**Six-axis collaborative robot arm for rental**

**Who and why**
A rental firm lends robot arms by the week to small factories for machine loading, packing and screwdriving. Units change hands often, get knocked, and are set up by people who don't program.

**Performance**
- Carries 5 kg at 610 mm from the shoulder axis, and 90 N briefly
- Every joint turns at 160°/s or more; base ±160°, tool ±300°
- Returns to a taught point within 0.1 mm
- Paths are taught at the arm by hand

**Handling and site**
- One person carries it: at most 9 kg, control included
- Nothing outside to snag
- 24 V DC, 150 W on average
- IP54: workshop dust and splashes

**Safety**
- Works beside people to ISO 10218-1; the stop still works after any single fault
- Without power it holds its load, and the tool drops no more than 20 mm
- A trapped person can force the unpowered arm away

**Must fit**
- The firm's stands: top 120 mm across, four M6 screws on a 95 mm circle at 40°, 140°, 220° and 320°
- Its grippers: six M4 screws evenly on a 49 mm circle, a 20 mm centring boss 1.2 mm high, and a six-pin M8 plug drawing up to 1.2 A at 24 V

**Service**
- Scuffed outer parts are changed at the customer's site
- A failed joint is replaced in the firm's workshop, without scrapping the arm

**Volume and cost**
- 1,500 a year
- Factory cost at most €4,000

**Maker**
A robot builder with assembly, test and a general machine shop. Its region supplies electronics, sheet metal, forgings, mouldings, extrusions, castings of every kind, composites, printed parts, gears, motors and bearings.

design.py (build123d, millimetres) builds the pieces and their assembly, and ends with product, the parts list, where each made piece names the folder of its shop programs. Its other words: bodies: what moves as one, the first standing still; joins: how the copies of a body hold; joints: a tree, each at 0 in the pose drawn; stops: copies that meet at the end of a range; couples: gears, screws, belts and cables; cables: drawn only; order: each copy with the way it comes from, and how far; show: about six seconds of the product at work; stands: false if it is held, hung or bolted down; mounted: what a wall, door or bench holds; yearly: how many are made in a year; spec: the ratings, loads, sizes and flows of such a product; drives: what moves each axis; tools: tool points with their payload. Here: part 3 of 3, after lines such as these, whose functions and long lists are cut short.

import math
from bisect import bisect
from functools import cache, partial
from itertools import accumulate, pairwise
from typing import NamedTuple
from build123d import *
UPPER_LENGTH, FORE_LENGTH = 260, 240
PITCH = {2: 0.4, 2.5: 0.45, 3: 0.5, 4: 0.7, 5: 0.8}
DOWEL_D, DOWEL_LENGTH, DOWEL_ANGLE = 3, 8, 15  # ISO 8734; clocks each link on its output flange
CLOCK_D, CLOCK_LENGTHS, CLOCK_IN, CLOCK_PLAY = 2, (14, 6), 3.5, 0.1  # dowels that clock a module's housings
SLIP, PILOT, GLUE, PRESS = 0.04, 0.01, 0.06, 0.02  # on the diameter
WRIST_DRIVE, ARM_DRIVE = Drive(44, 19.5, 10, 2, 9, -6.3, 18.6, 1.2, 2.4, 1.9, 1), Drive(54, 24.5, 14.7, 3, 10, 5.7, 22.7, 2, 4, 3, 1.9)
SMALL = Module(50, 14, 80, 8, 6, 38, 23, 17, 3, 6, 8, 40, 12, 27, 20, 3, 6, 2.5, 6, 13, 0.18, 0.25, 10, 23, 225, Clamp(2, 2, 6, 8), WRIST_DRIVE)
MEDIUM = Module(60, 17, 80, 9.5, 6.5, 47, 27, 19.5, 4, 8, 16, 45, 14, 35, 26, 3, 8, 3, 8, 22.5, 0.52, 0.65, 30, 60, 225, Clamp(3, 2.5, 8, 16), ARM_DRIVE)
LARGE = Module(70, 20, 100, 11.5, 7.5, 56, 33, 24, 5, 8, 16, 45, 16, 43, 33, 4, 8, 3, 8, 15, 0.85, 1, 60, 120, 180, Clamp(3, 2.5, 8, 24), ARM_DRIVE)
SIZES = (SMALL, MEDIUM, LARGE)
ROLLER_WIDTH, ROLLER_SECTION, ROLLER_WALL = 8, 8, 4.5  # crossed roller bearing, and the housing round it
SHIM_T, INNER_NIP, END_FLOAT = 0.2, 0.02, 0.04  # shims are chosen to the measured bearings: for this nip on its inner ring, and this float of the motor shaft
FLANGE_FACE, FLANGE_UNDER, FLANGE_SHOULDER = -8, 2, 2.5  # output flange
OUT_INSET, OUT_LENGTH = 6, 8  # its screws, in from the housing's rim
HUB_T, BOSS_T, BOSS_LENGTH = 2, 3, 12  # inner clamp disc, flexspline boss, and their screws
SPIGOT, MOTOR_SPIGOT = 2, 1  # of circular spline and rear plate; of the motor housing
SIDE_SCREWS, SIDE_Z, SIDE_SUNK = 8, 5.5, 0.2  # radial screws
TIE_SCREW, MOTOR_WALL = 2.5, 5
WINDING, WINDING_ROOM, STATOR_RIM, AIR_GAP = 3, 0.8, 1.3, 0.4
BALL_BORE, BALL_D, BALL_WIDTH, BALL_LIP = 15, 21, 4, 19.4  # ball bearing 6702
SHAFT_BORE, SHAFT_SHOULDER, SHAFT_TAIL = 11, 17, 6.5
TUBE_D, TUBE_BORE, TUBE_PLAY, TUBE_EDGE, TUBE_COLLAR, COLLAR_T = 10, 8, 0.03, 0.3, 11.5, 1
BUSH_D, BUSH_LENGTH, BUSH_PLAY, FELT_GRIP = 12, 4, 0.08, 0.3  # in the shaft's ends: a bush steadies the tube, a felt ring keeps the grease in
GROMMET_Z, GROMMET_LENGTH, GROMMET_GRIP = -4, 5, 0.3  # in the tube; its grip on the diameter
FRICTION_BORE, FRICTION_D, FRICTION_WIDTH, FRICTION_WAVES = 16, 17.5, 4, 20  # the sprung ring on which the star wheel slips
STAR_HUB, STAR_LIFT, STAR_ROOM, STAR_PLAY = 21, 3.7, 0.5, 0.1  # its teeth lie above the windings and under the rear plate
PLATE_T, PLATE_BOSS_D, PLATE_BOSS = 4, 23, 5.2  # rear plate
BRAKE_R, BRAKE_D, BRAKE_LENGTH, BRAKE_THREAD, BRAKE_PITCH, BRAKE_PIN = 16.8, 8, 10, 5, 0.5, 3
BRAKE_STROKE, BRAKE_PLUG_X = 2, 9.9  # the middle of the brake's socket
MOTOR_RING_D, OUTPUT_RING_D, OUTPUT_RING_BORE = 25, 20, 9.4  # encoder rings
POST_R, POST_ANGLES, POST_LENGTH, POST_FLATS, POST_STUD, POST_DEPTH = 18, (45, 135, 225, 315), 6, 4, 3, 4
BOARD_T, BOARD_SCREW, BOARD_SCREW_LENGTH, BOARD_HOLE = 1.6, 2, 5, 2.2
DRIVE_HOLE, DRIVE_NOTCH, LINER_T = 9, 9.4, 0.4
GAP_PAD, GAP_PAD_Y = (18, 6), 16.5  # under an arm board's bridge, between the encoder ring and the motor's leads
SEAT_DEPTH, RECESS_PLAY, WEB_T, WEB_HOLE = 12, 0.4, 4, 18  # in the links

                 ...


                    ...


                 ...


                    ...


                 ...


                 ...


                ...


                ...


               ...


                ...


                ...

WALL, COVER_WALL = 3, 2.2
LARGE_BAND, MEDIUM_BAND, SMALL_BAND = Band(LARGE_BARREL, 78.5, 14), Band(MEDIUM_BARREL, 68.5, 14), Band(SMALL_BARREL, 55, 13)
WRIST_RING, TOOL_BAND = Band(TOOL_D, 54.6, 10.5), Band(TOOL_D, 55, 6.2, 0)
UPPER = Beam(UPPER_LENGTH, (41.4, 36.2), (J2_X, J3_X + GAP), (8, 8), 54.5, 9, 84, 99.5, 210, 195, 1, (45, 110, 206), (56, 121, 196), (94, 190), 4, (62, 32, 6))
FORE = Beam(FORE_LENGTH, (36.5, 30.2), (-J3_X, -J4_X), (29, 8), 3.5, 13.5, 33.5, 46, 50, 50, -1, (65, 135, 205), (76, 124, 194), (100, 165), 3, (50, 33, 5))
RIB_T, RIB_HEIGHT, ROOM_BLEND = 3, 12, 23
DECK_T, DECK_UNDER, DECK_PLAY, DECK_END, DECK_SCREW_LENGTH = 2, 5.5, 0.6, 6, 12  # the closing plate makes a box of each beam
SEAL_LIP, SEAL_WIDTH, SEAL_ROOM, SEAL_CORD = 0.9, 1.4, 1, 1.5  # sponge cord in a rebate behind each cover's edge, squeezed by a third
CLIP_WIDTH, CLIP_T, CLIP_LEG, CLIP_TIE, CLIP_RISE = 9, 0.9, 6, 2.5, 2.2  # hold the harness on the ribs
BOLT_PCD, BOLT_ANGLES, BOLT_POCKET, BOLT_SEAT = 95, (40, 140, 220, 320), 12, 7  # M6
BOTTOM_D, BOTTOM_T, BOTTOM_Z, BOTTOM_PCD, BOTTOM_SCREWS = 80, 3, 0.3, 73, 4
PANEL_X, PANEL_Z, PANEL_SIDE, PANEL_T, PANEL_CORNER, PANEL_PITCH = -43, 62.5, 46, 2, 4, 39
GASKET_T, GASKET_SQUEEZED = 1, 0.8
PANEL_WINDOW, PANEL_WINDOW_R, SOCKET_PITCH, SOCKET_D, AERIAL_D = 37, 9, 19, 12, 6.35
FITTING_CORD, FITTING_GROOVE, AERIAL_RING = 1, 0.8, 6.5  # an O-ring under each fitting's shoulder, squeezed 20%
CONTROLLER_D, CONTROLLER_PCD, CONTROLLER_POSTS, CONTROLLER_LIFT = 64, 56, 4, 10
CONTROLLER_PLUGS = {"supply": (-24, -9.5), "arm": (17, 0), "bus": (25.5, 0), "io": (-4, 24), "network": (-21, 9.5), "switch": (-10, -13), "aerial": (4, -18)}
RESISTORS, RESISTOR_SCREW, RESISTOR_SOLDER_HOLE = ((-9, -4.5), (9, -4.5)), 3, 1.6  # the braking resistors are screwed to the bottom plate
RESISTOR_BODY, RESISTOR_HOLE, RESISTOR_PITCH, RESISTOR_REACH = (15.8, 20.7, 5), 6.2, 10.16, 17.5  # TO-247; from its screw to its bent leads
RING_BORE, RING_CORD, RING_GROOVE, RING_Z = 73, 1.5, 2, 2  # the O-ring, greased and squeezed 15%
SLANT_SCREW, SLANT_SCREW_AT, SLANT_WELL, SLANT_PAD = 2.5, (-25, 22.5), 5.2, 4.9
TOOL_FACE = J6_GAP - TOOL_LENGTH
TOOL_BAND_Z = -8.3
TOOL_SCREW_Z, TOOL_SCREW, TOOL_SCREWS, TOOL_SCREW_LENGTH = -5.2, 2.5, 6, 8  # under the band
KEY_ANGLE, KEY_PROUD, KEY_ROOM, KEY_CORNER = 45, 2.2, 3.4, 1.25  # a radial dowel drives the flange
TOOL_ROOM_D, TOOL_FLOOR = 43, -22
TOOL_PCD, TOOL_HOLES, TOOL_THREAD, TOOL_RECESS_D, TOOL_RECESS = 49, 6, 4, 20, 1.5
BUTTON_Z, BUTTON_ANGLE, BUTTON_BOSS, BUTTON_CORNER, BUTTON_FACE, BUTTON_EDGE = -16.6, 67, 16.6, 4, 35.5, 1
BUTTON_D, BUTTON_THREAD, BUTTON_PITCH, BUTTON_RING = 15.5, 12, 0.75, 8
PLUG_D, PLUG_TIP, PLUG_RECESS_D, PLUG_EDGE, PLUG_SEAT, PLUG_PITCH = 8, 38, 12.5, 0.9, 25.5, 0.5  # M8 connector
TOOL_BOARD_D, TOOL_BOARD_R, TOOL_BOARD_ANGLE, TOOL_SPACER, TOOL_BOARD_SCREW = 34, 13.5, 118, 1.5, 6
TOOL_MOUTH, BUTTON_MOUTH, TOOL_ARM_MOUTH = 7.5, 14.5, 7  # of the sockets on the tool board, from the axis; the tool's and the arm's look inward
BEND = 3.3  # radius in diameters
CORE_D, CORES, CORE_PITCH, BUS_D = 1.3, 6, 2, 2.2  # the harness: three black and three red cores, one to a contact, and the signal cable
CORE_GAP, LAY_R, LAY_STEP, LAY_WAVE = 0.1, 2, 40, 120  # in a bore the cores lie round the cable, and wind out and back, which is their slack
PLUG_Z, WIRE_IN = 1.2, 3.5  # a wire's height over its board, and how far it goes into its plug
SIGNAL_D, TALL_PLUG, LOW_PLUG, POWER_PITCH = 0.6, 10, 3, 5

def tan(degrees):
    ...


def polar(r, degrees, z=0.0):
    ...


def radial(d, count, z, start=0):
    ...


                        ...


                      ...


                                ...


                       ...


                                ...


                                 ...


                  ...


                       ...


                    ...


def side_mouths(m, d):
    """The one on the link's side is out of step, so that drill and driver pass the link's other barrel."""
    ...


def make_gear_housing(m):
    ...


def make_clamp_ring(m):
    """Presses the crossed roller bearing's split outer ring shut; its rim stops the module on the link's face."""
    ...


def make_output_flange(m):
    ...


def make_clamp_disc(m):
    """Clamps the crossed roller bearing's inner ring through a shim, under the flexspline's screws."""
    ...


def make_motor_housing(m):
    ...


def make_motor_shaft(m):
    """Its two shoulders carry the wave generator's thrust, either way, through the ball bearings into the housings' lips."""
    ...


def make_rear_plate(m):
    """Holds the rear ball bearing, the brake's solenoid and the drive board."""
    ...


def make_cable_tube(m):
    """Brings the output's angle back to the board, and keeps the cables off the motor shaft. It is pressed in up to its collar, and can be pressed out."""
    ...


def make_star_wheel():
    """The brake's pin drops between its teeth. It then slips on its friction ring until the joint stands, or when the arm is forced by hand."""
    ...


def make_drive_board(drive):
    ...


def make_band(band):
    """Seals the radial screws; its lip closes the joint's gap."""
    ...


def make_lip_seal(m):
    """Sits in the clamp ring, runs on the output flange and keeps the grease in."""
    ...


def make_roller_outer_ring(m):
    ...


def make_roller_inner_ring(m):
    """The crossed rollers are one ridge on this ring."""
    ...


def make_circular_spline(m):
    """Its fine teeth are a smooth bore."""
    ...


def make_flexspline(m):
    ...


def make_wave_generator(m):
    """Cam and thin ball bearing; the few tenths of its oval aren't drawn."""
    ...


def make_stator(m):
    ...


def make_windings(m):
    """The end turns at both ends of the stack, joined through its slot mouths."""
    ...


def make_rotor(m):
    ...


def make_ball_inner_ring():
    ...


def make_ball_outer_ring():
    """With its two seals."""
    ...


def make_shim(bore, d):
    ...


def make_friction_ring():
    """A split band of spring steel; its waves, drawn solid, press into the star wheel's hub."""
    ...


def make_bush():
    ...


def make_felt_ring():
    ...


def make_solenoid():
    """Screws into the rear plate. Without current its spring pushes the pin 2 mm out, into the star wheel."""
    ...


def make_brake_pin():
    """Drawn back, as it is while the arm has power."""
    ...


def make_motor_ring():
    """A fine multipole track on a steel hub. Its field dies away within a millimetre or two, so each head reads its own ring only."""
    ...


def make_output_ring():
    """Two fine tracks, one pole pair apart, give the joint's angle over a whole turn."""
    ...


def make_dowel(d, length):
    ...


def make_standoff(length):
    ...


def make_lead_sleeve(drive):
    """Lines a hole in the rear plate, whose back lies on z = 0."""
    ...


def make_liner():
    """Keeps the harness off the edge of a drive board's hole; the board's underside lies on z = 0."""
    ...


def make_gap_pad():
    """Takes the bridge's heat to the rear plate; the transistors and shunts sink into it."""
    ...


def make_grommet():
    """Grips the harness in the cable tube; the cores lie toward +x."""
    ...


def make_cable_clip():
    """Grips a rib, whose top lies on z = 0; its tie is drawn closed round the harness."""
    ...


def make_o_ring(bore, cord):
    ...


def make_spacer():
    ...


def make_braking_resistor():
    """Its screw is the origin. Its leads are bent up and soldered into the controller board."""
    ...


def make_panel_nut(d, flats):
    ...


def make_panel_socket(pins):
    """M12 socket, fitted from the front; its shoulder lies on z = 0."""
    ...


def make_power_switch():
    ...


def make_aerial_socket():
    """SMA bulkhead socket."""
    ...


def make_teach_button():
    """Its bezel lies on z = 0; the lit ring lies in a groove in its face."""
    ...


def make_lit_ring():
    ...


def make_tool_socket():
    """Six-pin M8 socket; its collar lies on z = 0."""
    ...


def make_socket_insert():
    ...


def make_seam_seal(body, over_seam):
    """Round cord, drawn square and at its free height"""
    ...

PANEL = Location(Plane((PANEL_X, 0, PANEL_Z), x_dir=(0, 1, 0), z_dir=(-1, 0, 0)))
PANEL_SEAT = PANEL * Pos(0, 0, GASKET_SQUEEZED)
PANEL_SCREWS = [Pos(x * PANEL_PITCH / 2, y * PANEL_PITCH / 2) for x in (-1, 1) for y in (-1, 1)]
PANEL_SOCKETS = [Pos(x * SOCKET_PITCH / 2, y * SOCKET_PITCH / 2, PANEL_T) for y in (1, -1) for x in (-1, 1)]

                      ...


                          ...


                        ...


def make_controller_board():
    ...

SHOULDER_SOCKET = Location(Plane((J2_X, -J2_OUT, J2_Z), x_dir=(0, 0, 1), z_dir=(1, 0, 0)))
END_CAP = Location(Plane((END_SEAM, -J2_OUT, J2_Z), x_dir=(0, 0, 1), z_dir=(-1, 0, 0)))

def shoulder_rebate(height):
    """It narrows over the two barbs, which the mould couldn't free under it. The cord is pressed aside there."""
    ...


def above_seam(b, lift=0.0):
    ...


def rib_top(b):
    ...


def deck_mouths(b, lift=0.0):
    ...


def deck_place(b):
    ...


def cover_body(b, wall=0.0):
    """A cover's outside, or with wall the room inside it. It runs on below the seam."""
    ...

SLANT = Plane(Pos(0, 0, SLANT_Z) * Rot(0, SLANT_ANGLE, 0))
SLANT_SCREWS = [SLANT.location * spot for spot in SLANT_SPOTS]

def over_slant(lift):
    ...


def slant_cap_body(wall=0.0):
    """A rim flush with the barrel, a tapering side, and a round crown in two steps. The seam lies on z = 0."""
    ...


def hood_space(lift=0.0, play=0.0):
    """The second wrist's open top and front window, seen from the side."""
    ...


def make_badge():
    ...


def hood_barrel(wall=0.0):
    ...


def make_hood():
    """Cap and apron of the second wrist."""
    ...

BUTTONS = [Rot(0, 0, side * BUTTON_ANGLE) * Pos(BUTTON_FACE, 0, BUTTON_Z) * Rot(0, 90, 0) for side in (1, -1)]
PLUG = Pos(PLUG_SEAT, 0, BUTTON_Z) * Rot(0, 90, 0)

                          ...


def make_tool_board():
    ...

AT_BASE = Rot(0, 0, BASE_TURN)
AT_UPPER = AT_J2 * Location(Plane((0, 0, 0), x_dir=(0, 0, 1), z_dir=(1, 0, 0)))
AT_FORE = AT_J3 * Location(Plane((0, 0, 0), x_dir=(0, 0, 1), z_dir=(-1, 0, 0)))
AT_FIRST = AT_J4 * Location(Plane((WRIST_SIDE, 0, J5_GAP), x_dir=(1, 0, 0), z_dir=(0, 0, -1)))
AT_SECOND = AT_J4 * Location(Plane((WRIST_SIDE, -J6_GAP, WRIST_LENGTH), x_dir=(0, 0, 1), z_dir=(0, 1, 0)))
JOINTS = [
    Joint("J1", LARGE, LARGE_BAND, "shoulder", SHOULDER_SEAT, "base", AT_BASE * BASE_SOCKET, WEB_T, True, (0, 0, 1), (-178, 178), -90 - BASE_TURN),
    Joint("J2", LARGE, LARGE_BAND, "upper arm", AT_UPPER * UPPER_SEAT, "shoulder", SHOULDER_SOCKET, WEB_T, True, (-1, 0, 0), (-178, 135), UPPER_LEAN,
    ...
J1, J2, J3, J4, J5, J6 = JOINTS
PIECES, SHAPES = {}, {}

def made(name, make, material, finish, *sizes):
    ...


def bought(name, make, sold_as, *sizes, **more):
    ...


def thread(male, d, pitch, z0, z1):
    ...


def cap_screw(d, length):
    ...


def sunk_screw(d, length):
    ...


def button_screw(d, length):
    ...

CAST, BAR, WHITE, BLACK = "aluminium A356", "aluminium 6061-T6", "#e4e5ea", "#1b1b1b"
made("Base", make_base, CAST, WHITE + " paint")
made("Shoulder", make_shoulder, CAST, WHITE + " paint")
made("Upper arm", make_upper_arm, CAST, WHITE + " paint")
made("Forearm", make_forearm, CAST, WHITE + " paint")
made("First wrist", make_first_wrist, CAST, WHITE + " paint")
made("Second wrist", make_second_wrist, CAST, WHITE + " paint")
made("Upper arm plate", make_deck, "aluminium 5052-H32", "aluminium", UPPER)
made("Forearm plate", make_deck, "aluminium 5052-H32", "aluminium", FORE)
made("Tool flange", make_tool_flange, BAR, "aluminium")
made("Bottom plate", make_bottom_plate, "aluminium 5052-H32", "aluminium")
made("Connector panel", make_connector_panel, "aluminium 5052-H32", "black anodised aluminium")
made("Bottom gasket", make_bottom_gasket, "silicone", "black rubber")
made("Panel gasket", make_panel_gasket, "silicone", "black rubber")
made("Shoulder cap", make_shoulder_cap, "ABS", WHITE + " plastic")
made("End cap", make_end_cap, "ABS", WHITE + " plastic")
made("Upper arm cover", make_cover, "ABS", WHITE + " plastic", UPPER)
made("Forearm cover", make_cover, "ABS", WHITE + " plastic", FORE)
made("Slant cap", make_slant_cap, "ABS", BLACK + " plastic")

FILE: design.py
made("Wrist hood", make_hood, "ABS", BLACK + " plastic")
made("Badge", make_badge, "acrylic", "#343436 plastic")
BANDS = {LARGE_BAND: "Large band", MEDIUM_BAND: "Medium band", SMALL_BAND: "Small band", WRIST_RING: "Wrist ring", TOOL_BAND: "Tool band"}
for band, name in BANDS.items():
    made(name, make_band, "rubber NBR", WHITE + " rubber" if band is WRIST_RING else "black rubber", band)
made("Star wheel", make_star_wheel, "alloy steel 42CrMo4", "steel")
made("Wrist drive board", make_drive_board, "FR4", "green", WRIST_DRIVE)
made("Arm drive board", make_drive_board, "FR4", "green", ARM_DRIVE)
made("Controller board", make_controller_board, "FR4", "green")
made("Tool board", make_tool_board, "FR4", "green")

# grams of the roller bearing's rings; of circular spline, flexspline and wave generator; of stack, windings and rotor; of the shim
GRAMS = {SMALL: (24, 26, 39, 14, 22, 61, 24, 19, 0.3), MEDIUM: (30, 34, 60, 20, 40, 105, 37, 40, 0.5), LARGE: (36, 43, 93, 29, 70, 166, 54, 64, 0.6)}
# The smallest roller bearing is a stock size. The other two, on the same section, and the gear sets and motors are made to order for the joints
ROLLER_KN = {SMALL: 3.83, MEDIUM: 5.2, LARGE: 6.6}  # static
for m in SIZES:
    g = iter(GRAMS[m])
    made(f"Gear housing {m.d}", make_gear_housing, "aluminium 7075-T6", "aluminium", m)
    made(f"Clamp ring {m.d}", make_clamp_ring, "aluminium 7075-T6", "aluminium", m)
    made(f"Output flange {m.d}", make_output_flange, "alloy steel 42CrMo4", "steel", m)
    made(f"Clamp disc {m.d}", make_clamp_disc, "alloy steel 42CrMo4", "steel", m)
    made(f"Motor housing {m.d}", make_motor_housing, BAR, "aluminium", m)
    made(f"Motor shaft {m.d}", make_motor_shaft, "alloy steel 42CrMo4", "steel", m)
    made(f"Rear plate {m.d}", make_rear_plate, BAR, "aluminium", m)
    made(f"Cable tube {m.d}", make_cable_tube, "stainless steel 304", "stainless steel", m)
    made(f"Lip seal {m.d}", make_lip_seal, "rubber NBR", "black rubber", m)
    roller = f"crossed roller bearing {roller_bore(m):g} x {roller_d(m):g} x {ROLLER_WIDTH}, split outer ring, {ROLLER_KN[m]} kN"
    gear = f"strain wave reducer, short cup high-torque set {m.frame}, {m.ratio} to 1, {m.rated_nm} N m, cam bore {BALL_BORE} P6 with a flat"
    motor = f"frameless torque motor {stator_d(m)} x {m.stack}, bore {m.rotor_bore}, 24 V, {m.motor_nm} N m, 3000 rpm"
    bought(f"Roller outer ring {m.d}", make_roller_outer_ring, roller, m, material="bearing steel", finish="ground steel", grams=next(g))
    bought(f"Roller inner ring {m.d}", make_roller_inner_ring, roller, m, material="bearing steel", finish="ground steel", grams=next(g))
    bought(f"Circular spline {m.d}", make_circular_spline, gear, m, material="cast iron", finish="grey steel", grams=next(g))
    bought(f"Flexspline {m.d}", make_flexspline, gear, m, material="alloy steel", finish="bright steel", grams=next(g))
    bought(f"Wave generator {m.d}", make_wave_generator, gear, m, material="bearing steel", finish="bright steel", grams=next(g))
    bought(f"Stator {m.d}", make_stator, motor, m, material="laminated silicon steel", finish="steel", grams=next(g))
    bought(f"Windings {m.d}", make_windings, motor, m, material="copper, potted", finish="copper", grams=next(g))
    bought(f"Rotor {m.d}", make_rotor, motor, m, material="steel ring with neodymium magnets", finish="nickel", grams=next(g))
    bought(f"Roller shim {m.d}", make_shim, f"shim ring {roller_bore(m):g} x {roller_bore(m) + 2 * FLANGE_SHOULDER:g} x {SHIM_T}, graded by 0.01", roller_bore(m) + SLIP,
           roller_bore(m) + 2 * FLANGE_SHOULDER, material="spring steel", finish="bright steel", grams=next(g))
    bought(f"Friction ring {m.d}", make_friction_ring, f"tolerance ring {FRICTION_BORE} x {FRICTION_D} x {FRICTION_WIDTH}, torque limiting, slips at {m.slip_nm} N m",
           material="spring steel", finish="bright steel", grams=0.4)

BALL, SOLENOID = "ball bearing 6702-2RS 15 x 21 x 4", "tubular pull solenoid 8 x 10, 24 V 1.5 W, spring-out brake pin, stroke 2"
BUTTON, TOOL_SOCKET = "panel push button 12 mm, momentary, lit ring 24 V, 2 A", "circular connector M8, 6 pins, panel, 30 V, 2 A"
STEEL, BRASS = {"material": "stainless steel", "finish": "stainless steel"}, {"material": "brass", "finish": "nickel"}
bought("Ball outer ring", make_ball_outer_ring, BALL, material="bearing steel", finish="steel", grams=1.9)
bought("Ball inner ring", make_ball_inner_ring, BALL, material="bearing steel", finish="steel", grams=1.4)
bought("Ball shim", make_shim, f"shim ring {BALL_LIP} x {BALL_D - 0.2} x {SHIM_T}, graded by 0.05", BALL_LIP, BALL_D - 0.2, material="spring steel", finish="bright steel", grams=0.07)
bought("Tube bush", make_bush, f"dry-running polymer bush {TUBE_D} x {BUSH_D} x {BUSH_LENGTH}", material="PTFE", finish="dark grey plastic", grams=0.25)
bought("Felt ring", make_felt_ring, f"oiled felt ring {TUBE_D} x {BUSH_D} x {BUSH_LENGTH}", material="felt", finish="white felt", grams=0.05)
bought("Brake solenoid", make_solenoid, SOLENOID, material="steel", finish="zinc steel", grams=3.5, threads=[thread(True, BRAKE_THREAD, BRAKE_PITCH, 0, -PLATE_T)])
bought("Brake pin", make_brake_pin, SOLENOID, material="steel", finish="bright steel", grams=1)
bought("Motor encoder ring", make_motor_ring, f"magnetic encoder ring {MOTOR_RING_D}, bore {BALL_BORE} P6, 28 pole pairs", material="steel", finish="dark grey plastic", grams=4.5)
bought("Output encoder ring", make_output_ring, f"magnetic nonius encoder ring {OUTPUT_RING_D}, bore {OUTPUT_RING_BORE} N6, 23 and 22 pole pairs", material="steel",
       finish="dark grey plastic", grams=2.6)
for length, grams in ((POST_LENGTH, 0.6), (CONTROLLER_LIFT, 1.1)):
    bought(f"Standoff {length}", make_standoff, f"male-female hexagon standoff M2 x {length} + {POST_STUD}, 4 across flats, brass", length, material="brass", finish="brass", grams=grams,
           threads=[thread(True, BOARD_SCREW, PITCH[2], 0, -POST_STUD), thread(False, BOARD_SCREW, PITCH[2], length, length - POST_DEPTH)])
bought("Spacer", make_spacer, "round spacer M2 x 1.5, bore 2.2, outside 4, nylon", material="PA6", finish="white plastic", grams=0.02)
for drive in (WRIST_DRIVE, ARM_DRIVE):
    bought(f"Lead sleeve {drive.lead_hole}", make_lead_sleeve, f"collared silicone sleeve for a {drive.lead_hole} mm hole", drive, material="silicone", finish="black rubber", grams=0.01)
bought("Grommet", make_grommet, f"slit silicone grommet {TUBE_BORE} mm, for a cable and six cores", material="silicone", finish="black rubber", grams=0.25)
bought("Board liner", make_liner, f"nylon snap bushing for a {DRIVE_HOLE} mm hole", material="PA6", finish="white plastic", grams=0.04)
bought("Thermal pad", make_gap_pad, f"soft silicone thermal gap pad {GAP_PAD[0]} x {GAP_PAD[1]} x {POST_LENGTH}, 6 W/m K, self-adhesive", material="silicone",
       finish="grey rubber", grams=2)
bought("Cable clip", make_cable_clip, f"edge clip for a {RIB_T} mm rib, with cable tie {CLIP_TIE}", material="PA6", finish="black plastic", grams=0.3, flexible=True)
bought("Braking resistor", make_braking_resistor, "thick-film power resistor TO-247, 5.6 ohm, 100 W, insulated back", material="epoxy on ceramic", finish="black plastic", grams=3.5)
SPONGE_CORD = f"soft EPDM sponge cord {SEAL_CORD}, cut to length and joined"
bought("Shoulder cap seal", shoulder_rebate, SPONGE_CORD, SEAL_CORD, material="foam", finish="black rubber", grams=0.3)
for name, body, over_seam, grams in (("Slant cap", slant_cap_body, over_slant, 0.2), ("Wrist hood", hood_barrel, hood_space, 0.25),
                                     ("Upper arm cover", partial(cover_body, UPPER), partial(above_seam, UPPER), 0.7),
                                     ("Forearm cover", partial(cover_body, FORE), partial(above_seam, FORE), 0.6)):
    bought(name + " seal", make_seam_seal, SPONGE_CORD, body, over_seam, material="foam", finish="black rubber", grams=grams)
for bore, cord in ((RING_BORE, RING_CORD), (SOCKET_D, FITTING_CORD), (AERIAL_RING, FITTING_CORD)):
    bought(f"O-ring {bore}", make_o_ring, f"ORING {bore}x{cord}", bore, cord)
for d, length, grams in ((DOWEL_D, DOWEL_LENGTH, 0.44), (CLOCK_D, CLOCK_LENGTHS[0], 0.34), (CLOCK_D, CLOCK_LENGTHS[1], 0.15)):
    bought(f"Dowel {d}x{length}", make_dowel, f"hardened dowel pin {d} m6 x {length}, steel, ISO 8734", d, length, material="hardened steel, 60 HRC", finish="ground steel", grams=grams)
for name, pins, sold_as in (("Supply socket", 2, "power, 2 pins, panel, 63 V, 16 A"), ("IO socket", 17, "A, 17 pins, panel, 30 V, 1.5 A"),
                            ("Network socket", 4, "D, 4 pins, panel, Ethernet")):
    bought(name, make_panel_socket, "circular connector M12 " + sold_as, pins, **BRASS, grams=13, threads=[thread(True, SOCKET_D, 1, 0, -8)])
bought("Power switch", make_power_switch, "short-body power switch 12 mm, latching, 30 V, 2 A", **STEEL, grams=8, threads=[thread(True, SOCKET_D, 1, 0, -9)])
bought("Aerial socket", make_aerial_socket, "SMA bulkhead socket with U.FL lead", material="brass", finish="brass", grams=3, threads=[thread(True, AERIAL_D, 0.706, 0, -6)])
bought("Panel nut", make_panel_nut, "panel nut M12 x 1", SOCKET_D, 14, **BRASS, grams=1.2, threads=[thread(False, SOCKET_D, 1, 0, 2.5)])
bought("Aerial nut", make_panel_nut, "panel nut 1/4-36", AERIAL_D, 8, material="brass", finish="brass", grams=0.5, threads=[thread(False, AERIAL_D, 0.706, 0, 2.5)])
bought("Teach button", make_teach_button, BUTTON, **STEEL, grams=7, threads=[thread(True, BUTTON_THREAD, BUTTON_PITCH, 0, -12)])
bought("Lit ring", make_lit_ring, BUTTON, material="PC", finish="#46dfe0 plastic", grams=0.02)
bought("Tool socket", make_tool_socket, TOOL_SOCKET, **BRASS, grams=5, threads=[thread(True, PLUG_D, PLUG_PITCH, 0, -4)])
bought("Socket insert", make_socket_insert, TOOL_SOCKET, material="PA6", finish="black plastic", grams=0.2)

# ---------------------------------------------------------------- copies, joins and the order of assembly
PLACES, JOINS, COUPLES, DRIVES, HINGES, STOPS = {}, [], [], [], [], []
OVER_TUBE = 80  # the travel that clears the longest cable tube
BODIES = {name: [] for name in ("base", "shoulder", "upper arm", "forearm", "first wrist", "second wrist", "tool")}


def copy(piece, at, body):
    PLACES.setdefault(piece, []).append(at)
    BODIES.setdefault(body, []).append(name := f"{piece}-{len(PLACES[piece])}")
    return name


def point(at, *xyz):
    return [round(v, 3) + 0 for v in (at * Pos(*xyz)).position]


def way(at, *xyz):
    return [round(v, 4) + 0 for v in (at * Pos(*xyz)).position - at.position]


def put(names, at, side=1, travel=60):
    """A step in which these copies come along the z of at."""
    return {"put": [names] if isinstance(names, str) else names, "from": way(at, 0, 0, side), "travel": travel}


def screws(piece, at, mouths, body, travel=30):
    """Steps that drive a screw into each mouth; those that lie one way go in together."""
    steps = {}
    for mouth in mouths:
        steps.setdefault(tuple(way(at * mouth, 0, 0, 1)), []).append(copy(piece, at * mouth, body))
    return [{"put": names, "from": list(axis), "travel": travel} for axis, names in steps.items()]


def group(name, first, *steps):
    return {"group": name, "steps": [{"put": [first]}, *steps]}


def module(j):
    """Builds a joint's module aside, slides it into its link and screws it there."""
    m, at, out, fixed, rotor = j.m, j.seat, j.socket, j.holder, j.name + " rotor"
    stack, plate = at * Pos(0, 0, stack_z(m)), at * Pos(0, 0, plate_z(m))
    housing, outer, clamp, seal = (copy(f"{p} {m.d}", at, fixed) for p in ("Gear housing", "Roller outer ring", "Clamp ring", "Lip seal"))
    spline, case = (copy(f"{p} {m.d}", at, fixed) for p in ("Circular spline", "Motor housing"))
    flange, inner, disc, cup = (copy(f"{p} {m.d}", out, j.driven) for p in ("Output flange", "Roller inner ring", "Clamp disc", "Flexspline"))
    tube, angle_ring = copy(f"Cable tube {m.d}", out, j.driven), copy("Output encoder ring", out * Pos(0, 0, plate_z(m)), j.driven)
    shaft, cam, magnets = copy(f"Motor shaft {m.d}", at, rotor), copy(f"Wave generator {m.d}", at, rotor), copy(f"Rotor {m.d}", stack, rotor)
    star, speed_ring = copy("Star wheel", at * Pos(0, 0, star_z(m)), rotor), copy("Motor encoder ring", plate, rotor)
    slip = copy(f"Friction ring {m.d}", stack * Pos(0, 0, m.stack + 2 * STAR_PLAY), rotor)
    felt, bush = copy("Felt ring", at * Pos(0, 0, spline_z(m)), rotor), copy("Tube bush", plate * Pos(0, 0, SHAFT_TAIL - BUSH_LENGTH), rotor)
    roller_shim, ball_shim = copy(f"Roller shim {m.d}", out * Pos(0, 0, ROLLER_WIDTH), j.driven), copy("Ball shim", plate * Pos(0, 0, BALL_WIDTH), fixed)
    stator, windings, lid = copy(f"Stator {m.d}", stack, fixed), copy(f"Windings {m.d}", stack, fixed), copy(f"Rear plate {m.d}", plate, fixed)
    front, rear = ([copy("Ball outer ring", seat, fixed), copy("Ball inner ring", seat, rotor)] for seat in (at * Pos(0, 0, motor_z(m)), plate))
    brake = [copy(p, plate * Pos(BRAKE_R, 0, PLATE_T), body) for p, body in (("Brake solenoid", fixed), ("Brake pin", j.name + " brake"))]
    sleeves = [copy(f"Lead sleeve {m.drive.lead_hole}", plate * mouth, fixed) for mouth in lead_mouths(m, PLATE_T)]
    board, liner = (copy(p, at * Pos(0, 0, board_z(m)), fixed) for p in ("Wrist drive board" if m is SMALL else "Arm drive board", "Board liner"))
    pads = [copy("Thermal pad", plate * Pos(0, GAP_PAD_Y, PLATE_T), fixed)] if m.drive is ARM_DRIVE else []
    pin = out * (dowel_mouth(m, flange_back(m) - 0.5)[0] if j.web else key_mouth(flange_d(m) + 2 * (KEY_PROUD - DOWEL_LENGTH))[0])
    dowel, grommet = copy(f"Dowel {DOWEL_D}x{DOWEL_LENGTH}", pin, j.driven), copy("Grommet", out * Rot(0, 0, j.wires), j.driven)
    clocks = [copy(f"Dowel {CLOCK_D}x{length}", at * clock_mouth(m, z - CLOCK_IN)[0], fixed) for length, z in zip(CLOCK_LENGTHS, (spline_z(m), plate_z(m) + SPIGOT))]
    JOINS.extend([[stator, case, "glue"], [magnets, shaft, "glue"],  # all else is pressed up to a shoulder, so that a module can be opened
                  *([p, shaft, "press"] for p in (cam, front[1], rear[1], slip, speed_ring, felt, bush)), [star, slip, "press"],
                  [seal, clamp, "press"], [tube, flange, "press"], [angle_ring, tube, "press"], [grommet, tube, "press"], [liner, board, "press"],
                  [dowel, flange, "press"], [clocks[0], housing, "press"], [clocks[1], case, "press"], *([p, lid, "press"] for p in sleeves),
                  *([p, lid, "glue"] for p in pads)])

    parent, child = (j.driven, j.holder) if j.outer else (j.holder, j.driven)
    HINGES.append({"name": j.name, "type": "hinge", "on": parent, "moves": child, "at": point(at, 0, 0, 0), "axis": list(j.axis), "range": [limit - j.angle for limit in j.limits],
                   "after": {other.name: -other.angle for other in JOINTS if other.name in j.straight}})
    HINGES.append({"name": rotor, "type": "hinge", "on": fixed, "moves": rotor, "at": point(stack, 0, 0, 0), "axis": list(j.axis)})
    HINGES.append({"name": j.name + " brake", "type": "slide", "on": fixed, "moves": j.name + " brake", "at": point(plate, BRAKE_R, 0, 0), "axis": way(at, 0, 0, -1),
                   "range": [0, BRAKE_STROKE], "holds_by": brake})  # current from the stop loop holds it back
    STOPS.extend({"joint": j.name + " brake", "at": end, "between": brake} for end in (0, BRAKE_STROKE))
    COUPLES.append({"follows": rotor, "drive": j.name, "ratio": m.ratio if j.outer else -m.ratio, "between": [cam, cup], "unit": True})
    DRIVES.append({"joint": j.name, "by": [stator, magnets], "rated": m.rated_nm, "peak": m.peak_nm, "speed": m.speed, "brake": True})

    spindle = group(j.name + " shaft", shaft, put(felt, at, -1), put(bush, at), put(magnets, at), put(slip, at), put(star, at), put(rear, at))
    motor = group(j.name + " motor", case, put(clocks[1], at), put(front, at), put([stator, windings], at), spindle, put(f"@{j.name} shaft", at), put(cam, at, -1),
                  put(ball_shim, at), put(lid, at), put(speed_ring, at), *(put(p, at) for p in sleeves))  # the anvil backs the shaft's nose
    output = group(j.name + " output", flange, put(tube, at, -1, OVER_TUBE), put(dowel, pin, 1, 20))  # pressed while the flange lies bare on the anvil
    built = group(j.name + " module", housing, put(clocks[0], at), put([outer, inner], at, -1), put(clamp, at, -1),
                  *screws(sunk_screw(m.clamp.screw, m.clamp.length), at, clamp_mouths(m, -m.clamp.t), fixed), put(seal, at, -1),
                  output, put(f"@{j.name} output", at, -1, OVER_TUBE), *(put(p, at, 1, OVER_TUBE) for p in (roller_shim, disc, cup)),
                  *screws(cap_screw(m.boss_screw, BOSS_LENGTH), out, boss_mouths(m, ROLLER_WIDTH + HUB_T + BOSS_T), j.driven, OVER_TUBE), put(spline, at),
                  motor, put(f"@{j.name} motor", at), *screws(cap_screw(TIE_SCREW, m.tie_length), plate, tie_mouths(m, PLATE_T), fixed, 60),
                  put(grommet, at, -1), put(angle_ring, at), put(brake, at), *(put(p, at) for p in pads),
                  *screws(f"Standoff {POST_LENGTH}", plate, post_mouths(PLATE_T), fixed), put(board, at), put(liner, at),
                  *screws(cap_screw(BOARD_SCREW, BOARD_SCREW_LENGTH), at, post_mouths(board_z(m) + BOARD_T), fixed))
    sunk = side_mouths(m, j.band.seat - 2 * SIDE_SUNK)
    band = copy(BANDS[j.band], at, fixed)
    JOINS.append([band, LINKS[fixed], "press"])  # stretched onto its seat
    return [built, put(f"@{j.name} module", at, -1, 110), *screws(sunk_screw(m.side_screw, m.side_length), at, sunk, fixed), put(band, at, -1, 40)]


def output_screws(j):
    screw = sunk_screw if j is J4 else cap_screw
    return screws(screw(j.m.out_screw, OUT_LENGTH), j.socket, out_mouths(j.m, FLANGE_FACE - j.web), j.driven, 110)

def cover(piece, at, body, travel=60, snaps=True):
    """Bonds the cord into a cover, and puts the cover on."""
    shell, seal = copy(piece, at, body), copy(piece + " seal", at, body)
    JOINS.extend([[seal, shell, "glue"]] + [[shell, LINKS[body], "snap"]] * snaps)
    return [group(piece, shell, put(seal, at, -1, travel)), put("@" + piece, at, 1, travel)]


def end_cap():
    seal, cap = copy(f"O-ring {RING_BORE}", END_CAP * Pos(0, 0, -RING_Z), "shoulder"), copy("End cap", END_CAP, "shoulder")
    JOINS.append([cap, seal, "press"])  # the squeezed ring grips the spigot, and a lever frees it
    return [put(seal, END_CAP, 1, 20), put(cap, END_CAP, 1, 20)]


def close_beam(beam, plate, at, body):
    """Ties the harness to the ribs, and screws the closing plate over it."""
    clips = [copy("Cable clip", at * Pos(x, 0, rib_top(beam)), body) for x in beam.ribs]
    JOINS.extend([name, LINKS[body], "clamp"] for name in clips)
    return [put(clips, at, 1, 40), put(copy(plate, at * deck_place(beam), body), at, 1, 40),
            *screws(cap_screw(beam.screw, DECK_SCREW_LENGTH), at, deck_mouths(beam, DECK_T), body)]


def foot():
    at, plate, squeeze = AT_BASE * PANEL_SEAT, AT_BASE * Pos(0, 0, BOTTOM_Z), (GASKET_SQUEEZED - GASKET_T) / 2
    fittings = [(p, spot, "Panel nut") for p, spot in zip(("Supply socket", "Network socket", "Power switch", "IO socket"), PANEL_SOCKETS)]
    fittings.append(("Aerial socket", Pos(0, 0, PANEL_T), "Aerial nut"))
    rings = [copy(f"O-ring {SOCKET_D if nut == 'Panel nut' else AERIAL_RING}", at * spot * Pos(0, 0, FITTING_GROOVE / 2), "base") for _, spot, nut in fittings]
    panel = group("panel", copy("Connector panel", at, "base"), put(rings, at), put([copy(p, at * spot, "base") for p, spot, _ in fittings], at),
                  *(put(copy(nut, at * spot * Pos(0, 0, -PANEL_T) * Rot(180, 0, 0), "base"), at, -1, 25) for _, spot, nut in reversed(fittings)))
    resistors = [copy("Braking resistor", plate * mouth, "base") for mouth in resistor_mouths(BOTTOM_T)]  # on heat paste
    board = copy("Controller board", plate * Pos(0, 0, BOTTOM_T + CONTROLLER_LIFT), "base")
    controller = group("controller", copy("Bottom plate", plate, "base"), put(resistors, plate),
                       *screws(button_screw(RESISTOR_SCREW, 8), plate, resistor_mouths(BOTTOM_T + RESISTOR_BODY[2]), "base"),
                       *screws(f"Standoff {CONTROLLER_LIFT}", plate, controller_mouths(BOTTOM_T), "base"), put(board, plate),
                       *screws(cap_screw(BOARD_SCREW, BOARD_SCREW_LENGTH), plate, controller_mouths(BOTTOM_T + CONTROLLER_LIFT + BOARD_T), "base"))
    return [put(copy("Panel gasket", AT_BASE * PANEL * Pos(0, 0, squeeze), "base"), at), panel, put("@panel", at),
            *screws(cap_screw(2.5, 6), at * Pos(0, 0, PANEL_T), PANEL_SCREWS, "base"),
            put(copy("Bottom gasket", plate * Pos(0, 0, BOTTOM_T + squeeze), "base"), plate, -1),
            controller, put("@controller", plate, -1), *screws(sunk_screw(2.5, 8), plate, bottom_mouths(0), "base")]


def tool():
    at, board = AT_SECOND, TOOL_FLOOR + TOOL_SPACER
    fittings = [[copy(p, at * spot, "tool") for p in (("Tool socket", "Socket insert") if spot is PLUG else ("Teach button", "Lit ring"))] for spot in BUTTONS + [PLUG]]
    flange = group("tool", LINKS["tool"], *(put(pair, at * spot) for pair, spot in zip(fittings, BUTTONS + [PLUG])),
                   put([copy("Spacer", at * spot, "tool") for spot in tool_board_mouths(TOOL_FLOOR)], at), put(copy("Tool board", at * Pos(0, 0, board), "tool"), at),
                   *screws(cap_screw(BOARD_SCREW, TOOL_BOARD_SCREW), at, tool_board_mouths(board + BOARD_T), "tool"))
    JOINS.extend([*pair, "press"] for pair in fittings)  # each pair is bought as one sealed part, and goes in with thread sealant
    sunk = radial(TOOL_BAND.seat - SIDE_SUNK, TOOL_SCREWS, TOOL_SCREW_Z, 180 / TOOL_SCREWS)
    JOINS.append([band := copy("Tool band", at * Pos(0, 0, TOOL_BAND_Z), "tool"), LINKS["tool"], "press"])
    # the band is a closed ring, stretched over the flange into its groove
    return [flange, put("@tool", at, -1), *screws(sunk_screw(TOOL_SCREW, TOOL_SCREW_LENGTH), at, sunk, "tool"), {"put": [band], "in_place": "opened"}]


def hood():
    JOINS.append([badge := copy("Badge", AT_SECOND, "second wrist"), "Wrist hood-1", "glue"])
    return [*cover("Wrist hood", AT_SECOND, "second wrist", 80), put(badge, AT_SECOND * Rot(0, 90, 0), 1, 20)]


LINKS = {body: copy(piece, at, body) for body, piece, at in zip(list(BODIES), ("Base", "Shoulder", "Upper arm", "Forearm", "First wrist", "Second wrist", "Tool flange"),
                                                                (AT_BASE, Pos(), AT_UPPER, AT_FORE, AT_FIRST, AT_SECOND, AT_SECOND))}
ORDER = [
    {"put": [LINKS["base"]]},
    group("shoulder", LINKS["shoulder"], *module(J1)), put("@shoulder", J1.seat), *output_screws(J1), *foot(),
    group("upper arm", LINKS["upper arm"], *module(J2)), put("@upper arm", J2.seat), *output_screws(J2),
    group("forearm", LINKS["forearm"], *module(J3), *module(J4)), put("@forearm", J3.seat), *output_screws(J3),
    put(LINKS["first wrist"], J4.seat, -1), *output_screws(J4), *module(J5),
    put(LINKS["second wrist"], J5.seat, -1), *output_screws(J5), *module(J6), *tool(),
    *close_beam(UPPER, "Upper arm plate", AT_UPPER, "upper arm"), *close_beam(FORE, "Forearm plate", AT_FORE, "forearm"),
    *cover("Shoulder cap", Pos(), "shoulder"), *end_cap(), *cover("Upper arm cover", AT_UPPER, "upper arm"), *cover("Forearm cover", AT_FORE, "forearm"),
    *cover("Slant cap", AT_FIRST * SLANT.location, "first wrist", 40, snaps=False),
    *screws(cap_screw(SLANT_SCREW, 6), AT_FIRST, [spot * Pos(0, 0, COVER_WALL) for spot in SLANT_SCREWS], "first wrist"),  # their heads are bedded in sealant
    *hood(),
]


# ---------------------------------------------------------------- cables
RED, BLACK_WIRE, BUS = "red silicone", "black silicone", "yellow silicone"
WIRE_Z, GRIPPED = BOARD_T + PLUG_Z, GROMMET_Z + GROMMET_LENGTH  # a harness runs straight to here, and twists from here to the board
SIDES = [k - (CORES - 1) / 2 for k in range(CORES)]  # of the cores, in pitches from the harness's middle
FLAT_BEND = 9  # the harness's radius, where it lies flat
CABLES = []


def run(body, at, across, corners, radius):
    """Stations (body, point, way, across) along straights with round corners; wires lie side by side along across."""
    points, across = [(at * Pos(*c)).position for c in corners], Vector(way(at, *across))
    ways = [(b - a).normalized() for a, b in pairwise(points)]
    stations = [(body, points[0], ways[0], across)]
    for corner, (before, after) in zip(points[1:], pairwise(ways)):
        lead = radius * tan(before.get_angle(after) / 2)
        stations.append((body, corner - before * lead, before, across))
        across = across.rotate(Axis((0, 0, 0), before.cross(after)), before.get_angle(after))
        stations.append((body, corner + after * lead, after, across))
    return stations + [(body, points[-1], ways[-1], across)]


def cable(d, finish, stations):
    CABLES.append({"d": d, "finish": finish, "through": [[body, [round(v, 3) for v in at], [round(v, 4) for v in along]] for body, at, along, *_ in stations]})


def beside(stations, side):
    return [(body, at + across * side, along) for body, at, along, across in stations]


def wires(d, pitch, finishes, stations):
    for k, finish in enumerate(finishes):
        cable(d, finish, beside(stations, ((len(finishes) - 1) / 2 - k) * pitch))


def harness(*legs):
    """Each leg lists the stations of the six cores and of the signal cable."""
    for k, (d, finish) in enumerate([(CORE_D, RED if side > 0 else BLACK_WIRE) for side in SIDES] + [(BUS_D, BUS)]):
        cable(d, finish, [station for leg in legs for station in leg[k]])


def flat(stations):
    """The cores lie side by side, with the signal cable in their middle."""
    return [beside(stations, side * (CORE_D + CORE_GAP) + math.copysign((BUS_D + CORE_GAP) / 2, side)) for side in SIDES] + [beside(stations, 0)]


def bundled(stations):
    """The cores lie round the signal cable, as they do in a bore."""
    spots = [polar(LAY_R, side * LAY_STEP) for side in SIDES] + [Vector()]
    return [[(body, at + across.cross(along) * spot.X + across * spot.Y, along) for body, at, along, across in stations] for spot in spots]


def backward(leg):
    return [[(body, at, -along) for body, at, along in reversed(stations)] for stations in leg]


def station(body, frame, at, along):
    return body, (frame * Pos(*at)).position, Vector(way(frame, *Vector(along).normalized()))


def link_end(j):
    """Out of a drive board's two link plugs, to its edge."""
    drive, z = j.m.drive, board_z(j.m)
    rows = [(side * CORE_PITCH, z + WIRE_Z) for side in SIDES] + [(0, z - PLUG_Z)]
    return [[station(j.holder, j.seat, (-r, y, z), (-1, 0, 0)) for r in (drive.link_mouth - WIRE_IN, drive.d / 2)] for y, z in rows]


def bore_end(j):
    """Through the grommet, slack along the cable tube, and into the drive board's two bore plugs."""
    drive, z, top, steps = j.m.drive, board_z(j.m) + WIRE_Z, board_z(j.m) - 6, 6
    start = (j.seat.inverse() * j.socket * Pos(polar(1, j.wires))).position
    turn = (math.degrees(math.atan2(start.Y, start.X)) + 270) % 360 - 180  # from the bore plug's side

    def lay(side, t):
        angle = side * LAY_STEP - 90 + turn * (1 + math.cos(math.pi * t)) / 2 + LAY_WAVE * math.sin(math.pi * t) ** 2
        return polar(LAY_R, angle, GRIPPED + (top - GRIPPED) * t)

    leg = []
    for side in SIDES:
        (x0, y0, _), (x1, y1, _), pin = lay(side, 0), lay(side, 1), side * drive.bore_pitch
        slack = [station(j.driven if 2 * k < steps else j.holder, j.seat, lay(side, k / steps), lay(side, k / steps + 0.01) - lay(side, k / steps - 0.01)) for k in range(steps)]
        bend = run(j.holder, j.seat, (1, 0, 0), [(x1, y1, top), (x1, y1, z + 0.9), (pin, -drive.bore_mouth, z + 0.4)], BEND * CORE_D)[:-1]
        plug = station(j.holder, j.seat, (pin, -drive.bore_mouth - WIRE_IN, z), (0, -1, 0))
        leg.append([station(j.driven, j.seat, (x0, y0, GROMMET_Z), (0, 0, 1)), *slack, *beside(bend, 0), plug])
    bend = run(j.holder, j.seat, (1, 0, 0), [(0, 0, top - 2), (0, 0, z + 2), (0, drive.signal_mouth + WIRE_IN, z)], BEND * BUS_D)
    return leg + [[station(j.driven, j.seat, (0, 0, height), (0, 0, 1)) for height in (GROMMET_Z, GRIPPED)] + beside(bend, 0)]


def module_leads(j):
    m, drive = j.m, j.m.drive
    rise = [(0, drive.lead_r, stack_z(m) + m.stack + WINDING - 0.5), (0, drive.lead_r, board_z(m))]
    wires(drive.lead_d, drive.lead_pitch, ("yellow silicone", "green silicone", "blue silicone"), run(j.holder, j.seat, (1, 0, 0), rise, 0))
    x, y, z = BRAKE_PLUG_X, drive.brake_y, board_z(m) + WIRE_Z - 0.4
    corners = [(BRAKE_R - BRAKE_D / 2 + 0.2, 0, z), (x, 0, z), (x, y - math.copysign(1.5, y), z)]
    wires(SIGNAL_D, 1.2, (RED, BLACK_WIRE), run(j.holder, j.seat, (0, 1, 0), corners, 4.5 * SIGNAL_D))


def base_wiring():
    """Each lead lies in a loop, so that the controller can hang 30 under the foot to be plugged."""
    top = BOTTOM_Z + BOTTOM_T + CONTROLLER_LIFT + BOARD_T
    supply, network, switch, io = PANEL_SOCKETS
    for plug, socket, depth, far, aside, low, height, d, pitch, finishes in (
            ("supply", supply, 12, 8, 0, 37, TALL_PLUG, 2, POWER_PITCH, (RED, BLACK_WIRE)), ("switch", switch, 14, 16, 0, 31, LOW_PLUG, 1, 1.25, (RED, RED)),
            ("network", network, 12, 8, 0, 37, LOW_PLUG, 1.8, 2.5, ("green PVC", "orange PVC")), ("io", io, 12, 18, 0, 30, LOW_PLUG, 2.2, 2.4, ("grey PVC",) * 3),
            ("aerial", Pos(0, 0, PANEL_T), 9, 22, -19, 30, LOW_PLUG - 1, 1.1, 0, ("black PVC",))):
        (x0, y0, z0), (x, y) = (PANEL_SEAT * socket * Pos(0, 0, 0.5 - depth)).position, CONTROLLER_PLUGS[plug]
        corners = [(x0, y0, z0), (far, y0 + aside, z0), (far, y0 + aside, low), (x, y, low), (x, y, top + height)]
        wires(d, pitch, finishes, run("base", AT_BASE, (0, 1, 0), corners, BEND * d + pitch * (y != y0)))
    radius, levels, far = BEND * BUS_D, (40, 56, 72), 28
    loop = [(0, 0, levels[0]), (0, 0, levels[1]), (far, 0, levels[1]), (far, 0, levels[2]), (0, 0, levels[2]), (0, 0, levels[2] + radius + 1)]
    cores, signals = (flat(run("base", AT_BASE, (0, 1, 0), [(x, y, top + TALL_PLUG), (x, y, levels[0]), *loop], radius)) for x, y in map(CONTROLLER_PLUGS.get, ("arm", "bus")))
    harness(cores[:CORES] + signals[CORES:], bore_end(J1))


def arm_wiring():
    # through the neck with a quarter twist, and between two screw heads on the shoulder's web
    at, web, rim = SHOULDER_SOCKET * Rot(0, 0, J2.wires), FLANGE_FACE - WEB_T - 1.8, LARGE.d / 2
    passage = run("shoulder", at, polar(1, 45), [(rim + 6, -6, web + 0.5), (rim, 0, web), (rim - 4.5, 0, web)], FLAT_BEND)
    bend = run("shoulder", at, (0, 1, 0), [(FLAT_BEND + 2, 0, web - 7.5), (0, 0, web - 7.5), (0, 0, FLANGE_FACE - COLLAR_T)], FLAT_BEND)
    harness(link_end(J1), flat(passage), bundled(bend), bore_end(J2))
    # along the upper arm, tied down on its ribs
    ribs = rib_top(UPPER) + CLIP_RISE
    corners = [(42, 0, ribs + 10), (66, 0, ribs), (UPPER_LENGTH, 0, ribs), (UPPER_LENGTH, 0, ribs - FLAT_BEND - 1)]
    harness(link_end(J2), flat(run("upper arm", AT_UPPER, (0, -1, 0), corners, FLAT_BEND)), bore_end(J3))
    # along the forearm, with half a twist between its ribs
    ribs, (first, last) = rib_top(FORE) + CLIP_RISE, FORE.ribs
    lengths = (((0, -1, 0), [(45, 0, ribs), (first + CLIP_TIE, 0, ribs)]), ((0, 0, 1), [((first + last) / 2 + way, 0, ribs) for way in (-2, 2)]),
               ((0, 1, 0), [(last - CLIP_TIE, 0, ribs), (last + 15, 0, ribs), (last + 39, 0, ribs + 14)]))
    harness(link_end(J3), *(flat(run("forearm", AT_FORE, across, corners, FLAT_BEND)) for across, corners in lengths), backward(link_end(J4)))


def wrist_wiring():
    harness(link_end(J5), bore_end(J4))
    harness(link_end(J6), bore_end(J5))
    # the signal cable alone passes J6, on its axis; a loop under the hood lengthens what takes the two turns
    radius, low, high = BEND * BUS_D, TOOL_FLOOR + TOOL_SPACER + WIRE_Z, board_z(SMALL) + WIRE_Z
    span = 2 * radius + 1
    loop = [(0, 0, high), (0, 0, high + 2 + span), (2, -span, high + 2 + span), (5.5, -span, high + 2), (0, WRIST_DRIVE.signal_mouth + WIRE_IN, high)]
    cable(BUS_D, BUS, run("tool", AT_SECOND, (0, 1, 0), [(-TOOL_ARM_MOUTH - WIRE_IN, 0, low), (0, 0, low), (0, 0, GRIPPED)], radius)
          + run("second wrist", AT_SECOND, (1, 0, 0), loop, radius))
    # the tool socket's leads loop over their plug; the buttons' run straight
    radius, back, turn = BEND * SIGNAL_D, PLUG_SEAT - 7, TOOL_MOUTH - 4.5
    over = low + 2 * radius + 0.4
    loop = [(TOOL_MOUTH + WIRE_IN, 0, low), (turn, 0, low), (turn, 0, over), (back - 6, 0, over), (back - 2, 0, BUTTON_Z), (back + 0.3, 0, BUTTON_Z)]
    straight = [(BUTTON_MOUTH - WIRE_IN, 0, low), (BUTTON_FACE - 15 + 0.3, 0, BUTTON_Z)]
    for angle, corners, count in ((0, loop, 6), (BUTTON_ANGLE, straight, 4), (-BUTTON_ANGLE, straight, 4)):
        wires(SIGNAL_D, 4.8 / count, (RED, BLACK_WIRE, *["white silicone"] * (count - 2)), run("tool", AT_SECOND * Rot(0, 0, angle), (0, 1, 0), corners, radius))


base_wiring()
arm_wiring()
wrist_wiring()
for joint in JOINTS:
    module_leads(joint)

TOOL_POINT = point(AT_SECOND, 0, 0, TOOL_FACE)


def copies(piece):
    make, sizes = SHAPES[piece]
    shape = make(*sizes)
    return [at * shape for at in PLACES[piece]]


if __name__ == "__main__":
    assembly = Compound(children=[
        *copies("Base"),  # Base
        *copies("Shoulder"),  # Shoulder
        *copies("Upper arm"),  # Upper arm
        *copies("Forearm"),  # Forearm
        *copies("First wrist"),  # First wrist
        *copies("Second wrist"),  # Second wrist
        *copies("Upper arm plate"),  # Upper arm plate
        *copies("Forearm plate"),  # Forearm plate
        *copies("Tool flange"),  # Tool flange
        *copies("Bottom plate"),  # Bottom plate
        *copies("Connector panel"),  # Connector panel
        *copies("Bottom gasket"),  # Bottom gasket
        *copies("Panel gasket"),  # Panel gasket
        *copies("Shoulder cap"),  # Shoulder cap
        *copies("End cap"),  # End cap
        *copies("Upper arm cover"),  # Upper arm cover
        *copies("Forearm cover"),  # Forearm cover
        *copies("Slant cap"),  # Slant cap
        *copies("Wrist hood"),  # Wrist hood
        *copies("Badge"),  # Badge
        *copies("Large band"),  # Large band
        *copies("Medium band"),  # Medium band
        *copies("Small band"),  # Small band
        *copies("Wrist ring"),  # Wrist ring
        *copies("Tool band"),  # Tool band
        *copies("Star wheel"),  # Star wheel
        *copies("Wrist drive board"),  # Wrist drive board
        *copies("Arm drive board"),  # Arm drive board
        *copies("Controller board"),  # Controller board
        *copies("Tool board"),  # Tool board
        *copies("Gear housing 50"),  # Gear housing 50
        *copies("Clamp ring 50"),  # Clamp ring 50
        *copies("Output flange 50"),  # Output flange 50
        *copies("Clamp disc 50"),  # Clamp disc 50
        *copies("Motor housing 50"),  # Motor housing 50
        *copies("Motor shaft 50"),  # Motor shaft 50
        *copies("Rear plate 50"),  # Rear plate 50
        *copies("Cable tube 50"),  # Cable tube 50
        *copies("Lip seal 50"),  # Lip seal 50
        *copies("Roller outer ring 50"),  # Roller outer ring 50
        *copies("Roller inner ring 50"),  # Roller inner ring 50
        *copies("Circular spline 50"),  # Circular spline 50
        *copies("Flexspline 50"),  # Flexspline 50
        *copies("Wave generator 50"),  # Wave generator 50
        *copies("Stator 50"),  # Stator 50
        *copies("Windings 50"),  # Windings 50
        *copies("Rotor 50"),  # Rotor 50
        *copies("Roller shim 50"),  # Roller shim 50
        *copies("Friction ring 50"),  # Friction ring 50
        *copies("Gear housing 60"),  # Gear housing 60
        *copies("Clamp ring 60"),  # Clamp ring 60
        *copies("Output flange 60"),  # Output flange 60
        *copies("Clamp disc 60"),  # Clamp disc 60
        *copies("Motor housing 60"),  # Motor housing 60
        *copies("Motor shaft 60"),  # Motor shaft 60
        *copies("Rear plate 60"),  # Rear plate 60
        *copies("Cable tube 60"),  # Cable tube 60
        *copies("Lip seal 60"),  # Lip seal 60
        *copies("Roller outer ring 60"),  # Roller outer ring 60
        *copies("Roller inner ring 60"),  # Roller inner ring 60
        *copies("Circular spline 60"),  # Circular spline 60
        *copies("Flexspline 60"),  # Flexspline 60
        *copies("Wave generator 60"),  # Wave generator 60
        *copies("Stator 60"),  # Stator 60
        *copies("Windings 60"),  # Windings 60
        *copies("Rotor 60"),  # Rotor 60
        *copies("Roller shim 60"),  # Roller shim 60
        *copies("Friction ring 60"),  # Friction ring 60
        *copies("Gear housing 70"),  # Gear housing 70
        *copies("Clamp ring 70"),  # Clamp ring 70
        *copies("Output flange 70"),  # Output flange 70
        *copies("Clamp disc 70"),  # Clamp disc 70
        *copies("Motor housing 70"),  # Motor housing 70
        *copies("Motor shaft 70"),  # Motor shaft 70
        *copies("Rear plate 70"),  # Rear plate 70
        *copies("Cable tube 70"),  # Cable tube 70
        *copies("Lip seal 70"),  # Lip seal 70
        *copies("Roller outer ring 70"),  # Roller outer ring 70
        *copies("Roller inner ring 70"),  # Roller inner ring 70
        *copies("Circular spline 70"),  # Circular spline 70
        *copies("Flexspline 70"),  # Flexspline 70
        *copies("Wave generator 70"),  # Wave generator 70
        *copies("Stator 70"),  # Stator 70
        *copies("Windings 70"),  # Windings 70
        *copies("Rotor 70"),  # Rotor 70
        *copies("Roller shim 70"),  # Roller shim 70
        *copies("Friction ring 70"),  # Friction ring 70
        *copies("Ball outer ring"),  # Ball outer ring
        *copies("Ball inner ring"),  # Ball inner ring
        *copies("Ball shim"),  # Ball shim
        *copies("Tube bush"),  # Tube bush
        *copies("Felt ring"),  # Felt ring
        *copies("Brake solenoid"),  # Brake solenoid
        *copies("Brake pin"),  # Brake pin
        *copies("Motor encoder ring"),  # Motor encoder ring
        *copies("Output encoder ring"),  # Output encoder ring
        *copies("Standoff 6"),  # Standoff 6
        *copies("Standoff 10"),  # Standoff 10
        *copies("Spacer"),  # Spacer
        *copies("Lead sleeve 1.9"),  # Lead sleeve 1.9
        *copies("Lead sleeve 3"),  # Lead sleeve 3
        *copies("Grommet"),  # Grommet
        *copies("Board liner"),  # Board liner
        *copies("Thermal pad"),  # Thermal pad
        *copies("Cable clip"),  # Cable clip
        *copies("Braking resistor"),  # Braking resistor
        *copies("Shoulder cap seal"),  # Shoulder cap seal
        *copies("Slant cap seal"),  # Slant cap seal
        *copies("Wrist hood seal"),  # Wrist hood seal
        *copies("Upper arm cover seal"),  # Upper arm cover seal
        *copies("Forearm cover seal"),  # Forearm cover seal
        *copies("O-ring 73"),  # O-ring 73
        *copies("O-ring 12"),  # O-ring 12
        *copies("O-ring 6.5"),  # O-ring 6.5
        *copies("Dowel 3x8"),  # Dowel 3x8
        *copies("Dowel 2x14"),  # Dowel 2x14
        *copies("Dowel 2x6"),  # Dowel 2x6
        *copies("Supply socket"),  # Supply socket
        *copies("IO socket"),  # IO socket
        *copies("Network socket"),  # Network socket
        *copies("Power switch"),  # Power switch
        *copies("Aerial socket"),  # Aerial socket
        *copies("Panel nut"),  # Panel nut
        *copies("Aerial nut"),  # Aerial nut
        *copies("Teach button"),  # Teach button
        *copies("Lit ring"),  # Lit ring
        *copies("Tool socket"),  # Tool socket
        *copies("Socket insert"),  # Socket insert
        *copies("Countersunk screw M2.5x8"),  # Countersunk screw M2.5x8
        *copies("Cap screw M5x12"),  # Cap screw M5x12
        *copies("Cap screw M2.5x45"),  # Cap screw M2.5x45
        *copies("Cap screw M2x5"),  # Cap screw M2x5
        *copies("Countersunk screw M3x8"),  # Countersunk screw M3x8
        *copies("Cap screw M4x8"),  # Cap screw M4x8
        *copies("Button screw M3x8"),  # Button screw M3x8
        *copies("Cap screw M2.5x6"),  # Cap screw M2.5x6
        *copies("Cap screw M4x12"),  # Cap screw M4x12
        *copies("Countersunk screw M2x6"),  # Countersunk screw M2x6
        *copies("Cap screw M3x12"),  # Cap screw M3x12
        *copies("Cap screw M2.5x40"),  # Cap screw M2.5x40
        *copies("Countersunk screw M2.5x6"),  # Countersunk screw M2.5x6
        *copies("Cap screw M3x8"),  # Cap screw M3x8
        *copies("Cap screw M2x6"),  # Cap screw M2x6
    ])

product = {
    "name": "Six-axis collaborative robot arm",
    "yearly": 1500,
    "pieces": PIECES,
    "bodies": BODIES,
    "joins": JOINS,  # all screws and standoffs also have removable threadlocker
    "joints": HINGES,
    "stops": STOPS,
    "couples": COUPLES,
    "drives": DRIVES,
    "tools": [{"on": LINKS["tool"], "at": TOOL_POINT, "payload_kg": 5}],

    # Rails. 24 V from the supply socket, 6 A usual and 19 A for a moment, through a 15 A fuse on the controller board. From it:
    #   LOGIC, 24 V 1 A, through a fuse and the power switch (two red wires), and 3.3 V 2 A from that for processor, radio, Ethernet and I/O;
    #   AUX, 24 V through a 3 A fuse, on with LOGIC: 5 V and 3.3 V on each drive board, and 1.5 A for the tool. It stays on in a stop, so the tool keeps its grip;
    #   drives, 24 V 19 A peak, through an ideal diode and two transistors in series, one for each channel of the stop button on the IO socket;
    #   SAFE, 24 V 0.5 A, through the first channel's contact and a transistor of the second: all six brakes, and 12 V for the gate drivers.
    # Stop: either channel alone cuts the drives' rail, the gate drivers and the brakes' current. What the motors give back can't reach SAFE.
    #   The processor reads both channels and the point between the transistors, and doesn't switch on again after a fault.
    # Braking clamp: a zener diode switches two resistors on the bottom plate across the drives' rail at 35 V, 440 W, with or without the processor.
    # Harness, from board to board: three red and three black cores of 0.5 mm2, each on its own contact (Pico-Lock 2.0, 6.5 A; Micro-Fit 3.0, 8.5 A, into an arm board),
    #   and a signal cable of five cores of 0.2 mm2 (AUX, ground, SAFE and the CAN pair) on 3 A contacts.
    # Motors, rated and peak: J1 and J2 13 and 26 A, J3 8 and 16.5 A, on leads of 1.3 mm2; J4 to J6 2.8 and 6.3 A, on 0.35 mm2. The leads are soldered into
    #   the joint's own drive board: three half bridges, with two shunts that are read both ways.
    # Brakes: 24 V 1.5 W each, from SAFE, on a transistor with a diode on the drive board, by two leads.
    # Encoders: two Hall-array heads under each drive board read the motor's and the output's ring, without cables.
    #   J6's turn is counted on AUX, and written to its processor's flash as AUX falls, while the brake holds it.
    # Tool end: the two lit buttons (four leads each) and the tool socket (six) plug into the tool board. There is no fan.
    # A twisted pair is drawn as one wire, and the IO socket's fourteen cores as three
    # Each wire ends in a keyed, latching plug, whose shell goes on after threading and is staked with silicone; only its socket is drawn
    "cables": CABLES,
    "order": ORDER,  # the harness is threaded at each joint before the next link goes on
    "stands": False,
    "mounted": [LINKS["base"]],
    "show": [
        {"move": {"J2": -45, "J3": 40, "J4": 5}, "seconds": 1.2},
        {"move": {"J2": -10, "J3": 55, "J4": -45, "J6": 90}, "seconds": 1},
        {"move": {"J1": 180, "J5": 90, "J6": 360}, "seconds": 1.6},
        {"move": {"J2": -50, "J3": 45, "J4": 5, "J5": 0}, "seconds": 1},
        {"move": {"J1": 0, "J2": 0, "J3": 0, "J4": 0, "J6": 0}, "seconds": 1.6},
    ],
    "spec": {"grams": 7800, "volts": 24, "watts": 150, "ip": 54, "mates": [[LINKS["base"], f"PCD {BOLT_PCD}"], [LINKS["tool"], f"PCD {TOOL_PCD}"]],
             "loads": [{"on": LINKS["tool"], "newtons": 90, "way": [0, 0, -1], "at": TOOL_POINT}]},  # the peak payload, 9 kg
}
